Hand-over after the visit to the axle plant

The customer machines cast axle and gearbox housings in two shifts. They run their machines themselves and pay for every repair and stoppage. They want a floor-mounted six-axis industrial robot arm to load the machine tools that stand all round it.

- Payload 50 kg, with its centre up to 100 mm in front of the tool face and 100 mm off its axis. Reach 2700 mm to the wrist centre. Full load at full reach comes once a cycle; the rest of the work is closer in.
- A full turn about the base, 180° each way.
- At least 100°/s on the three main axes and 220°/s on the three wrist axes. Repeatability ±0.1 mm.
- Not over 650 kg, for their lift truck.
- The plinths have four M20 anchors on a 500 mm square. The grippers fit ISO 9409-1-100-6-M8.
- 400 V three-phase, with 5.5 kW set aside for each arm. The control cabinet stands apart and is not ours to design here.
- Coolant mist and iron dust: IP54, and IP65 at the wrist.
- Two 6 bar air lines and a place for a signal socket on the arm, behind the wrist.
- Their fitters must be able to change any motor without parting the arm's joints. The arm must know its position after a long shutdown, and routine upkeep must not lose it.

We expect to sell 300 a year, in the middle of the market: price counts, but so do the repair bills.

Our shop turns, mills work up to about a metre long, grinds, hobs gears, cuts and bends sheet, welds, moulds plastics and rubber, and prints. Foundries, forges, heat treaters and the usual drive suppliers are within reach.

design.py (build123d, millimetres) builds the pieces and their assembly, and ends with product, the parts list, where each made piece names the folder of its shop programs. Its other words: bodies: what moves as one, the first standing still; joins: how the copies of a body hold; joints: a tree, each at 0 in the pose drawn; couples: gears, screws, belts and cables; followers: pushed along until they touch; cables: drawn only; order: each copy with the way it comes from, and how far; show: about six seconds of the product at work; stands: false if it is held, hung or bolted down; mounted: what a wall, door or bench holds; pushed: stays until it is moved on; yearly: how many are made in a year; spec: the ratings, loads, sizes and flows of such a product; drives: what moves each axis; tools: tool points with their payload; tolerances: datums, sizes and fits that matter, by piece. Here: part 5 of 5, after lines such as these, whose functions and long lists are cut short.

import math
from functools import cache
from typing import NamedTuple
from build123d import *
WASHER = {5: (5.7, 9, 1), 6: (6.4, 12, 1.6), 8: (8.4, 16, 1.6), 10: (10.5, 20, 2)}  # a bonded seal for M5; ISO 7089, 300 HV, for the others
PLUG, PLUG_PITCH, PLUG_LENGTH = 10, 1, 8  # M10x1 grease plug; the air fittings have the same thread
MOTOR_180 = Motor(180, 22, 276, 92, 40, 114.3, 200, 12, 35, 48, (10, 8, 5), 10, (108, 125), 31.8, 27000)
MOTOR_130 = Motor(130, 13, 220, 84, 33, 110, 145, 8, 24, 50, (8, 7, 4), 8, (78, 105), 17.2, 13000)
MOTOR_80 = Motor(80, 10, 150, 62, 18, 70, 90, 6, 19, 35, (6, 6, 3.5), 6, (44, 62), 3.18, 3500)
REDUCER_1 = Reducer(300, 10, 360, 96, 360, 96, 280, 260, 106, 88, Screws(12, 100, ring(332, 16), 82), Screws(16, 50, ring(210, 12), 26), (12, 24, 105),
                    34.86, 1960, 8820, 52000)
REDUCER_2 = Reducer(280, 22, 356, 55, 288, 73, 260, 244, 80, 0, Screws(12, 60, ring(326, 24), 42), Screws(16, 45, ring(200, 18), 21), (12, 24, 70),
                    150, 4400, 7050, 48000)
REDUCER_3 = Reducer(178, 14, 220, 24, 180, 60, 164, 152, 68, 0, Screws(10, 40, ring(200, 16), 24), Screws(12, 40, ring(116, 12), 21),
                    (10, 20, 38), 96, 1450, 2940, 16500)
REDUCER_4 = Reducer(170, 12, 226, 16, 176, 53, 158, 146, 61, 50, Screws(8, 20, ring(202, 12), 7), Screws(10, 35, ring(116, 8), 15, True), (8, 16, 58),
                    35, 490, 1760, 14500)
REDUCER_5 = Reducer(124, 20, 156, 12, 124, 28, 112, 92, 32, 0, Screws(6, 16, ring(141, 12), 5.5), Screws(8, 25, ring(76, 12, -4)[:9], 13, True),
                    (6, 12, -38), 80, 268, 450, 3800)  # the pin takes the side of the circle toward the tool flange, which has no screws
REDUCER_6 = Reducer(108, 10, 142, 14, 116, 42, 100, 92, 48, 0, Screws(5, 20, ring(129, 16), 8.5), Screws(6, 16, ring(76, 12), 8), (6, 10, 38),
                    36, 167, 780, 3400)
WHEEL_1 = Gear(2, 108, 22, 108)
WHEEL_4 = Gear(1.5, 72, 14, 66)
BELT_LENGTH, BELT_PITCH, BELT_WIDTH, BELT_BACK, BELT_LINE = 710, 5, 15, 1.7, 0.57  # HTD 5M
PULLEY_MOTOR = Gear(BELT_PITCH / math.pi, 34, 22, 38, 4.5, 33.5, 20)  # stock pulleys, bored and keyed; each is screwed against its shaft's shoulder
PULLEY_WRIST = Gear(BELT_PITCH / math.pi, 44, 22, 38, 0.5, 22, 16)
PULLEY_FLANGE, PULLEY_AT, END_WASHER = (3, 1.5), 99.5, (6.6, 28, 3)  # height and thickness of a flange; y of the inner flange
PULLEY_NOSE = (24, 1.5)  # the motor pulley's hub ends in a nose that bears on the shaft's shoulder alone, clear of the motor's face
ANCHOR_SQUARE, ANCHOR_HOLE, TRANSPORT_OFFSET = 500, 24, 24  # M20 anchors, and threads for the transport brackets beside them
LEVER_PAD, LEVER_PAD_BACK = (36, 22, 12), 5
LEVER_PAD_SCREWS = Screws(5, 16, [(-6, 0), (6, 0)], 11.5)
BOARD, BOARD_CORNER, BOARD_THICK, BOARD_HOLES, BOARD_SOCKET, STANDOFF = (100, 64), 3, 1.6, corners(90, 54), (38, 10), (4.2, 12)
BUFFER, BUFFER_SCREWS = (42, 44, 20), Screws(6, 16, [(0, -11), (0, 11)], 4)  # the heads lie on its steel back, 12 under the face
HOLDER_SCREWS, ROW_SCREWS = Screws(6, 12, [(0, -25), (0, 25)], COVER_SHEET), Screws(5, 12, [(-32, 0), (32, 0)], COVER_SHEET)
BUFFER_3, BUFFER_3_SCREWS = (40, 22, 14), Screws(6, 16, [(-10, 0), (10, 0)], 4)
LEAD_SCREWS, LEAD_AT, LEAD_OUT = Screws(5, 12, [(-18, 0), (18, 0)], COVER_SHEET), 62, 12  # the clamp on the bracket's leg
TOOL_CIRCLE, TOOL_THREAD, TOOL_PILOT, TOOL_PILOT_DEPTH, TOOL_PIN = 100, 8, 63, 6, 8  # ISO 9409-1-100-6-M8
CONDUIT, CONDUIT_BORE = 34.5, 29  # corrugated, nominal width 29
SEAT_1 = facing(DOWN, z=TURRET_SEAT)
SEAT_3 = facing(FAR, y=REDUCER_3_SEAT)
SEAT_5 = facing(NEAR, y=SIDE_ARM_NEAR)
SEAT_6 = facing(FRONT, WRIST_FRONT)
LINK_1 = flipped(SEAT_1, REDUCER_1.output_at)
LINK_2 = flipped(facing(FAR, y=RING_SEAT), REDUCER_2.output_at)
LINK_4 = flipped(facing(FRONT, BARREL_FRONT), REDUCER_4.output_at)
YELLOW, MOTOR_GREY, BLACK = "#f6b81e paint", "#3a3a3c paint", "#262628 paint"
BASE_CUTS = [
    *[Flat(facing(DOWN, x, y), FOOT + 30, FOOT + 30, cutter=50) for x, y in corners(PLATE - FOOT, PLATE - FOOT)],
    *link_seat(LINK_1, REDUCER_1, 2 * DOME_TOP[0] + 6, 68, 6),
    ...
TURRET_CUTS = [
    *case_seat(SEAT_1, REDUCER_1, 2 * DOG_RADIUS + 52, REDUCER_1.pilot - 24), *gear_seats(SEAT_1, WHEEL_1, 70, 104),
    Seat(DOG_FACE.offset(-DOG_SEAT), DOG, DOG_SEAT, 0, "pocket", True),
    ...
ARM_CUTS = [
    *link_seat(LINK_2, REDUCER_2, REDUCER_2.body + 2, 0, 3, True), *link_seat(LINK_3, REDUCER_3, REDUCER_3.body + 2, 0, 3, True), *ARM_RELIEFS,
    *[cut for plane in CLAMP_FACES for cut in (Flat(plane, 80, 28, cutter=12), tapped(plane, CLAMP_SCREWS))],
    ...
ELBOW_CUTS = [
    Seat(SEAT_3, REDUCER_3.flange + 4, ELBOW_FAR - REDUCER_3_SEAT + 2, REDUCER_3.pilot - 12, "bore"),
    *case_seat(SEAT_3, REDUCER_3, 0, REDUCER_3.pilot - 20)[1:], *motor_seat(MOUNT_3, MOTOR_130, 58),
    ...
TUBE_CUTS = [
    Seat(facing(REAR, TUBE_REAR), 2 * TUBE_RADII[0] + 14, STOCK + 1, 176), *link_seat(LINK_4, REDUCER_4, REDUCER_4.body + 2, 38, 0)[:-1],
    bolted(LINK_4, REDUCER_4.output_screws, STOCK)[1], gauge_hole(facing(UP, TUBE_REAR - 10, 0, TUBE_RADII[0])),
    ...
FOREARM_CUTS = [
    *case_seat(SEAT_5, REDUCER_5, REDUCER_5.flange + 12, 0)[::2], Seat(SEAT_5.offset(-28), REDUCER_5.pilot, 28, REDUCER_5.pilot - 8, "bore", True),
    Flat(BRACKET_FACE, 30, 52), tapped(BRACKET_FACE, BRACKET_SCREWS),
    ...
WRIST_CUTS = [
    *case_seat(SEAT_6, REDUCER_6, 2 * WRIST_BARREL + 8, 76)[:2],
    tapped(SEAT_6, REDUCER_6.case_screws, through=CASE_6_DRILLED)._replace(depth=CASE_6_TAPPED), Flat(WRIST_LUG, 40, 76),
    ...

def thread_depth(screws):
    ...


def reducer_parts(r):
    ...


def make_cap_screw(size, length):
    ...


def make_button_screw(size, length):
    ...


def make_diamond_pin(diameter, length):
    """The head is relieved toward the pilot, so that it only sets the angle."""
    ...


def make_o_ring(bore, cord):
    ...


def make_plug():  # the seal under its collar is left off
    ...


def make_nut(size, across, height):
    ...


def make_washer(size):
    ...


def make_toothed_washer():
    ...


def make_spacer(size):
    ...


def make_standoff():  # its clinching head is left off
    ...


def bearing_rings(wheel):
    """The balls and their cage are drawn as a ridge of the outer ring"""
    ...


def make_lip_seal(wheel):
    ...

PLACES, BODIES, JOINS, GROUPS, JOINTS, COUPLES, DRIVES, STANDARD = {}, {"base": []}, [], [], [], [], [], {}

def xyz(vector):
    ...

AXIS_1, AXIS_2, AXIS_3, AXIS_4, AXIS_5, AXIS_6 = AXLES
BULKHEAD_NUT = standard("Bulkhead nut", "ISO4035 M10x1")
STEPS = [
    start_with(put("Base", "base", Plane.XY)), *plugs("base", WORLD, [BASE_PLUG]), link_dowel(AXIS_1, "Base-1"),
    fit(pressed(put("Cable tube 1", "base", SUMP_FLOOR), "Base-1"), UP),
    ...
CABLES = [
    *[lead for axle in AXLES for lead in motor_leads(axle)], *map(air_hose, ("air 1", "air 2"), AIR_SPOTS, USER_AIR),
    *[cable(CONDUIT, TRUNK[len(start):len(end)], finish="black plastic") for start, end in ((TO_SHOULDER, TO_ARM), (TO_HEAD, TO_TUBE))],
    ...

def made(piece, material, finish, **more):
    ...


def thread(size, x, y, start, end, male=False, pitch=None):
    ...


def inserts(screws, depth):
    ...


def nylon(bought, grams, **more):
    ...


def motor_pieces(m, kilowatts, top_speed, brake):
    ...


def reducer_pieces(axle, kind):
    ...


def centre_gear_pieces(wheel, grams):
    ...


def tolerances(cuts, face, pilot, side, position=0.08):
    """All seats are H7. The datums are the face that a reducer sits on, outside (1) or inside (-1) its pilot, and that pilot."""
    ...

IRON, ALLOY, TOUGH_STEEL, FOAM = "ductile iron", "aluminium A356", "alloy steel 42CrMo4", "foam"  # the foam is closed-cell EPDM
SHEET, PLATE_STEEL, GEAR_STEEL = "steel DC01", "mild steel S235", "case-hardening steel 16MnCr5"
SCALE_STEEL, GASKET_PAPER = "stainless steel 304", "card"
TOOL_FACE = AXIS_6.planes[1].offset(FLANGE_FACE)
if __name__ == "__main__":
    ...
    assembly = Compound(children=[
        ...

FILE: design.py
        *[place * reducer_parts(REDUCER_6)["disc"] for place in PLACES["Reducer 6 disc"]],  # Reducer 6 disc
        *[place * reducer_parts(REDUCER_6)["input gear"] for place in PLACES["Reducer 6 input gear"]],  # Reducer 6 input gear
        *[place * reducer_parts(REDUCER_6)["key"] for place in PLACES["Reducer 6 key"]],  # Reducer 6 key
        *[place * reducer_parts(REDUCER_6)["lip seal"] for place in PLACES["Reducer 6 lip seal"]],  # Reducer 6 lip seal
        *[place * reducer_parts(REDUCER_6)["main bearing"] for place in PLACES["Reducer 6 main bearing"]],  # Reducer 6 main bearing
        *[place * bearing_rings(WHEEL_4)[0] for place in PLACES["Bearing 6812 inner ring"]],  # Bearing 6812 inner ring
        *[place * bearing_rings(WHEEL_4)[1] for place in PLACES["Bearing 6812 outer ring"]],  # Bearing 6812 outer ring
        *[place * bearing_rings(WHEEL_1)[0] for place in PLACES["Bearing 6820 inner ring"]],  # Bearing 6820 inner ring
        *[place * bearing_rings(WHEEL_1)[1] for place in PLACES["Bearing 6820 outer ring"]],  # Bearing 6820 outer ring
        *[place * make_lip_seal(WHEEL_4) for place in PLACES["Lip seal 45"]],  # Lip seal 45
        *[place * make_lip_seal(WHEEL_1) for place in PLACES["Lip seal 80"]],  # Lip seal 80
        *[place * make_o_ring(42, 2.5) for place in PLACES["O-ring 42x2.5"]],  # O-ring 42x2.5
        *[place * make_o_ring(47, 1.5) for place in PLACES["O-ring 47x1.5"]],  # O-ring 47x1.5
        *[place * make_o_ring(64, 2.5) for place in PLACES["O-ring 64x2.5"]],  # O-ring 64x2.5
        *[place * make_o_ring(67, 2) for place in PLACES["O-ring 67x2"]],  # O-ring 67x2
        *[place * make_o_ring(70, 2.5) for place in PLACES["O-ring 70x2.5"]],  # O-ring 70x2.5
        *[place * make_o_ring(104, 2.5) for place in PLACES["O-ring 104x2.5"]],  # O-ring 104x2.5
        *[place * make_o_ring(107, 2) for place in PLACES["O-ring 107x2"]],  # O-ring 107x2
        *[place * make_o_ring(111, 2) for place in PLACES["O-ring 111x2"]],  # O-ring 111x2
        *[place * make_o_ring(120, 2.5) for place in PLACES["O-ring 120x2.5"]],  # O-ring 120x2.5
        *[place * make_o_ring(166, 2.5) for place in PLACES["O-ring 166x2.5"]],  # O-ring 166x2.5
        *[place * make_o_ring(170, 2.5) for place in PLACES["O-ring 170x2.5"]],  # O-ring 170x2.5
        *[place * make_o_ring(174, 2.5) for place in PLACES["O-ring 174x2.5"]],  # O-ring 174x2.5
        *[place * make_o_ring(276, 2.5) for place in PLACES["O-ring 276x2.5"]],  # O-ring 276x2.5
        *[place * make_o_ring(296, 2.5) for place in PLACES["O-ring 296x2.5"]],  # O-ring 296x2.5
        *[place * make_nut(PLUG, 16, 5) for place in PLACES["Bulkhead nut"]],  # Bulkhead nut
        *[place * make_button_screw(3, 6) for place in PLACES["Button screw M3x6, thread lock"]],  # Button screw M3x6, thread lock
        *[place * make_button_screw(5, 12) for place in PLACES["Button screw M5x12, thread lock"]],  # Button screw M5x12, thread lock
        *[place * make_button_screw(6, 12) for place in PLACES["Button screw M6x12, thread lock"]],  # Button screw M6x12, thread lock
        *[place * make_button_screw(6, 16) for place in PLACES["Button screw M6x16, thread lock"]],  # Button screw M6x16, thread lock
        *[place * make_cap_screw(3, 8) for place in PLACES["Cap screw M3x8, thread lock"]],  # Cap screw M3x8, thread lock
        *[place * make_cap_screw(4, 8) for place in PLACES["Cap screw M4x8, thread lock"]],  # Cap screw M4x8, thread lock
        *[place * make_cap_screw(4, 20) for place in PLACES["Cap screw M4x20, thread lock"]],  # Cap screw M4x20, thread lock
        *[place * make_cap_screw(5, 12) for place in PLACES["Cap screw M5x12, thread lock"]],  # Cap screw M5x12, thread lock
        *[place * make_cap_screw(5, 16) for place in PLACES["Cap screw M5x16, thread lock"]],  # Cap screw M5x16, thread lock
        *[place * make_cap_screw(5, 30) for place in PLACES["Cap screw M5x30, thread lock"]],  # Cap screw M5x30, thread lock
        *[place * make_cap_screw(6, 16) for place in PLACES["Cap screw M6x16, thread lock"]],  # Cap screw M6x16, thread lock
        *[place * make_cap_screw(6, 20) for place in PLACES["Cap screw M6x20, thread lock"]],  # Cap screw M6x20, thread lock
        *[place * make_cap_screw(6, 25) for place in PLACES["Cap screw M6x25, thread lock"]],  # Cap screw M6x25, thread lock
        *[place * make_cap_screw(6, 30) for place in PLACES["Cap screw M6x30, thread lock"]],  # Cap screw M6x30, thread lock
        *[place * make_cap_screw(6, 50) for place in PLACES["Cap screw M6x50, thread lock"]],  # Cap screw M6x50, thread lock
        *[place * make_cap_screw(8, 25) for place in PLACES["Cap screw M8x25, thread lock"]],  # Cap screw M8x25, thread lock
        *[place * make_cap_screw(8, 30) for place in PLACES["Cap screw M8x30, thread lock"]],  # Cap screw M8x30, thread lock
        *[place * make_cap_screw(8, 40) for place in PLACES["Cap screw M8x40, thread lock"]],  # Cap screw M8x40, thread lock
        *[place * make_cap_screw(10, 35) for place in PLACES["Cap screw M10x35, thread lock"]],  # Cap screw M10x35, thread lock
        *[place * make_cap_screw(10, 40) for place in PLACES["Cap screw M10x40, thread lock"]],  # Cap screw M10x40, thread lock
        *[place * make_cap_screw(12, 40) for place in PLACES["Cap screw M12x40, thread lock"]],  # Cap screw M12x40, thread lock
        *[place * make_cap_screw(12, 45) for place in PLACES["Cap screw M12x45, thread lock"]],  # Cap screw M12x45, thread lock
        *[place * make_cap_screw(12, 60) for place in PLACES["Cap screw M12x60, thread lock"]],  # Cap screw M12x60, thread lock
        *[place * make_cap_screw(12, 100) for place in PLACES["Cap screw M12x100, thread lock"]],  # Cap screw M12x100, thread lock
        *[place * make_cap_screw(16, 45) for place in PLACES["Cap screw M16x45, thread lock"]],  # Cap screw M16x45, thread lock
        *[place * make_cap_screw(16, 50) for place in PLACES["Cap screw M16x50, thread lock"]],  # Cap screw M16x50, thread lock
        *[place * make_cap_screw(6, 8) for place in PLACES["Earth cap screw M6x8"]],  # Earth cap screw M6x8
        *[place * make_cap_screw(6, 20) for place in PLACES["Earth cap screw M6x20"]],  # Earth cap screw M6x20
        *[place * make_button_screw(4, 12) for place in PLACES["Painted button screw M4x12, thread lock"]],  # Painted button screw M4x12, thread lock
        *[place * make_cap_screw(5, 16) for place in PLACES["Painted cap screw M5x16, thread lock"]],  # Painted cap screw M5x16, thread lock
        *[place * make_cap_screw(5, 20) for place in PLACES["Painted cap screw M5x20, thread lock"]],  # Painted cap screw M5x20, thread lock
        *[place * make_cap_screw(6, 16) for place in PLACES["Painted cap screw M6x16, thread lock"]],  # Painted cap screw M6x16, thread lock
        *[place * make_cap_screw(8, 20) for place in PLACES["Painted cap screw M8x20, thread lock"]],  # Painted cap screw M8x20, thread lock
        *[place * make_cap_screw(8, 40) for place in PLACES["Painted cap screw M8x40, thread lock"]],  # Painted cap screw M8x40, thread lock
        *[place * make_cap_screw(5, 65) for place in PLACES["Zinc cap screw M5x65, thread lock"]],  # Zinc cap screw M5x65, thread lock
        *[place * make_diamond_pin(6, 10) for place in PLACES["Diamond pin 6x10"]],  # Diamond pin 6x10
        *[place * make_diamond_pin(6, 12) for place in PLACES["Diamond pin 6x12"]],  # Diamond pin 6x12
        *[place * make_diamond_pin(8, 16) for place in PLACES["Diamond pin 8x16"]],  # Diamond pin 8x16
        *[place * make_diamond_pin(10, 20) for place in PLACES["Diamond pin 10x20"]],  # Diamond pin 10x20
        *[place * make_diamond_pin(12, 24) for place in PLACES["Diamond pin 12x24"]],  # Diamond pin 12x24
        *[place * make_nut(6, 10, 5.2) for place in PLACES["Earth nut"]],  # Earth nut
        *[place * make_plug() for place in PLACES["Grease plug"]],  # Grease plug
        *[place * make_spacer(4) for place in PLACES["Spacer M4"]],  # Spacer M4
        *[place * make_spacer(5) for place in PLACES["Spacer M5"]],  # Spacer M5
        *[place * make_spacer(6) for place in PLACES["Spacer M6"]],  # Spacer M6
        *[place * make_standoff() for place in PLACES["Standoff"]],  # Standoff
        *[place * make_toothed_washer() for place in PLACES["Toothed washer"]],  # Toothed washer
        *[place * make_washer(5) for place in PLACES["Bonded seal M5"]],  # Bonded seal M5
        *[place * make_washer(6) for place in PLACES["Washer M6"]],  # Washer M6
        *[place * make_washer(8) for place in PLACES["Washer M8"]],  # Washer M8
        *[place * make_washer(10) for place in PLACES["Washer M10"]],  # Washer M10
    ])

product = {
    "name": "Six-axis industrial robot arm, 50 kg, 2700 mm",
    "yearly": 300,
    "pieces": dict([
        *[made(piece, IRON, YELLOW) for piece in ("Base", "Turret", "Lower arm", "Elbow housing")],
        *[made(piece, ALLOY, YELLOW) for piece in ("Gear housing", "Forearm tube", "Front forearm", "Belt cover", "Wrist body")],
        *[made(piece, GEAR_STEEL, "steel") for piece in ("Pinion 1", "Centre gear 1", "Pinion 4", "Centre gear 4", "Pinion 6", "Gear 6")],
        *[made(piece, "steel C45", "steel") for piece in ("Cable tube 1", "Cable tube 4")],
        made("Tool flange", TOUGH_STEEL, "blackened steel"), made("Stop dog", TOUGH_STEEL, YELLOW), made("Stop lever", TOUGH_STEEL, YELLOW),
        made("Lever pin", TOUGH_STEEL, "blackened steel"), made("Zero scale", SCALE_STEEL, "steel"),
        made("Motor 5 plate", PLATE_STEEL, "blackened steel"), made("Motor 5 gasket", GASKET_PAPER, "dark grey plastic"),
        *[made(piece, PLATE_STEEL, YELLOW) for piece in ("Connector plate", "Battery plate")], made("Access cover", SHEET, YELLOW),
        *[made(piece, PLATE_STEEL, BLACK) for piece in ("Cable bracket", "User plate", "Harness bracket")],
        *[made(piece, FOAM, "black rubber") for piece in ("Connector gasket", "Battery gasket", "Access gasket", "Belt gasket")],
        made("Cable guide", "PA6-GF30", "black plastic"), made("Battery board", "FR4", "green plastic"),
    ]) | STANDARD
    | motor_pieces(MOTOR_180, 5, 3000, 48) | motor_pieces(MOTOR_130, 2.7, 3000, 20) | motor_pieces(MOTOR_80, 1, 4500, 4)
    | reducer_pieces(AXIS_1, "hollow cycloidal reducer") | reducer_pieces(AXIS_2, "cycloidal reducer")
    | reducer_pieces(AXIS_3, "cycloidal reducer") | reducer_pieces(AXIS_4, "hollow cycloidal reducer")
    | reducer_pieces(AXIS_5, "strain wave reducer unit, size 40") | reducer_pieces(AXIS_6, "cycloidal reducer")
    | centre_gear_pieces(WHEEL_1, 310) | centre_gear_pieces(WHEEL_4, 100)
    | {
        "Timing belt": {"bought": f"timing belt HTD {BELT_LENGTH}-5M-{BELT_WIDTH}", "material": "rubber CR", "finish": "black rubber", "grams": 45},
        **{piece: {"bought": f"steel timing pulley HTD {gear.teeth}-5M-{BELT_WIDTH} with flanges, bore 19 H7 with keyway{hub}", "finish": "blackened steel",
                   "grams": grams} for piece, gear, grams, hub in (("Motor pulley", PULLEY_MOTOR, 390, ", hub end turned to {} x {}".format(*PULLEY_NOSE)),
                                                                   ("Wrist pulley", PULLEY_WRIST, 560, ""))},
        "Grease plug": {"bought": "steel screw plug ISO 9974-4 M10x1 with collar and captive NBR seal", "finish": YELLOW, "grams": 8,
                        "threads": [thread(PLUG, 0, 0, 0, -PLUG_LENGTH, True, PLUG_PITCH)]},

        "Standoff": {"bought": "blind self-clinching standoff M3 x 12", "finish": "zinc steel", "grams": 1, "threads": [thread(3, 0, 0, STANDOFF[1], 3)]},
        "Stop buffer": {"bought": "polyurethane stop buffer {} x {} x {} on a steel back".format(*BUFFER), "finish": "#f6b81e plastic", "grams": 90},
        "Elbow buffer": {"bought": "polyurethane stop buffer {} x {} x {} on a steel back".format(*BUFFER_3), "finish": "#f6b81e plastic", "grams": 34},
        "Lever pad": {"bought": "polyurethane stop pad {} x {} x {} on a tapped steel back".format(*LEVER_PAD), "finish": "#f6b81e plastic", "grams": 36,
                      "threads": inserts(LEVER_PAD_SCREWS, LEVER_PAD_BACK + 1)},
        "Power connector": {"bought": "heavy-duty connector, size 16 B bulkhead housing, 46 poles, 500 V 16 A, keyed", "finish": "grey paint", "grams": 270},
        "Signal connector": {"bought": "heavy-duty connector, size 16 B bulkhead housing, 72 poles, 250 V 10 A, keyed", "finish": "grey paint", "grams": 240},
        "Air fitting": {"bought": "push-in bulkhead air fitting M10x1, 10 bar", "finish": MOTOR_GREY, "grams": 24,
                        "threads": [thread(PLUG, 0, 0, 0, -12, True, PLUG_PITCH)]},
        "Cable entry": nylon("split cable entry frame with rubber insert and strain relief, IP65", 95),
        "Row clamp": nylon("split cable clamp for five leads, with M5 inserts", 36, threads=inserts(ROW_SCREWS, thread_depth(ROW_SCREWS))),
        "Lead clamp": nylon("split cable clamp for two leads, with M5 inserts", 11, threads=inserts(LEAD_SCREWS, thread_depth(LEAD_SCREWS))),
        "Conduit fitting": nylon(f"flange fitting for corrugated conduit NW {CONDUIT_BORE}, with strain relief", 42),
        "Conduit clamp": nylon(f"clamp for corrugated conduit NW {CONDUIT_BORE}", 45),
        "Forearm gland": nylon("split flange gland for four leads, with strain relief", 62),
        "End washer": {"bought": "shaft end washer {} x {} x {}".format(*END_WASHER), "finish": "blackened steel", "grams": 14},
        "Toothed washer": {"bought": "serrated lock washer DIN 6798 A 6.4", "finish": "zinc steel", "grams": 0.3},
        "Bonded seal M5": {"bought": "bonded seal {} x {} x {}, steel with an NBR lip".format(*WASHER[5]), "finish": "zinc steel", "grams": 0.3},
    },
    "bodies": BODIES,
    "joins": JOINS,
    "joints": sorted(JOINTS, key=lambda joint: joint["name"]),
    "couples": sorted(COUPLES, key=lambda couple: couple["follows"]),
    "followers": [{"joint": "stop lever", "between": ["Stop lever-1", "Stop dog-1"], "pushed": True}],
    "drives": sorted(DRIVES, key=lambda drive: drive["joint"]),
    "tools": [{"on": "Tool flange-1", "at": xyz(TOOL_FACE.origin), "payload_kg": 50}],
    # Supply rails, all from the cabinet, whose two-channel stop circuit cuts the drives and drops the brakes:
    #   400 V three-phase from six servo drives, through the power connector: motor 2 takes 14 A (35 A peak) on 4 x 2.5 mm2,
    #     motors 1 and 3 take 8 A (20 A) on 4 x 1.5 mm2, motors 4 to 6 take 2.5 A (6.3 A) on 4 x 0.5 mm2. The cabinet's drives and fuses guard the leads.
    #     Each phase of motor 2 has three of the connector's contacts, and each of motors 1 and 3 two: 30 contacts for the six motors.
    #     The fourth core earths each motor and the link that carries it, and ends on the earth stud, which has the connector's earth contact;
    #     4 mm2 wires bond the base, turret, lower arm and elbow to that stud.
    #   24 V 4 A from the brake outputs, through 12 more contacts, so 42 of the 46: a pair in each power lead releases that motor's brake (1.2, 0.8 and 0.4 A).
    #   5 V 1 A from the drives' encoder inputs, through the signal connector: each encoder lead has a pair for supply, one for data and one for the battery.
    #     Each winding's PTC is wired to the encoder inside its motor; the drive reads it over the data pair, and trips.
    #   3.6 V from the two lithium cells on the battery board, 0.3 mA in all: its lead joins the encoders' battery pairs at the signal connector.
    #   Air, 6 bar: two hoses from the connector plate to the user's plate on the elbow.
    "cables": CABLES,
    "order": GROUPS + STEPS,
    "show": [
        {"move": {"axis 1": 50, "axis 2": -62, "axis 3": 8, "axis 4": 0, "axis 5": -33, "axis 6": 0}, "seconds": 1.4},
        {"move": {"axis 2": -80, "axis 3": 2, "axis 5": -9, "axis 6": 90}, "seconds": 0.8},
        {"move": {"axis 2": -45, "axis 3": 12, "axis 5": -54}, "seconds": 0.7},
        {"move": {"axis 1": 165, "axis 2": -55, "axis 3": 30, "axis 4": 110, "axis 5": 75, "axis 6": -270}, "seconds": 1.6},
        {"move": {"axis 1": 0, "axis 2": 0, "axis 3": 0, "axis 4": 0, "axis 5": 0, "axis 6": 0}, "seconds": 1.6},
    ],
    "tolerances": {
        "Base": tolerances(BASE_CUTS, LINK_1, REDUCER_1.output, -1),
        "Turret": tolerances(TURRET_CUTS, SEAT_1, REDUCER_1.pilot, 1, 0.1),
        "Lower arm": tolerances(ARM_CUTS, LINK_2, REDUCER_2.output, -1, 0.1),
        "Elbow housing": tolerances(ELBOW_CUTS, SEAT_3, REDUCER_3.pilot, 1),
        "Forearm tube": tolerances(TUBE_CUTS, LINK_4, REDUCER_4.output, -1),
        "Front forearm": tolerances(FOREARM_CUTS, SEAT_5, REDUCER_5.pilot, 1, 0.15),
        "Wrist body": tolerances(WRIST_CUTS, SEAT_6, REDUCER_6.pilot, 1),
    },
    "stands": False,
    "mounted": ["Base-1"],
    # The ranges hold for each axis alone; the controller keeps the wrist off the base and the floor.
    "spec": {"grams": 550000, "volts": 400, "watts": 5500, "ip": 54, "mates": [["Tool flange-1", f"PCD {TOOL_CIRCLE}"], ["Base-1", f"holes {ANCHOR_SQUARE}"]]},
}
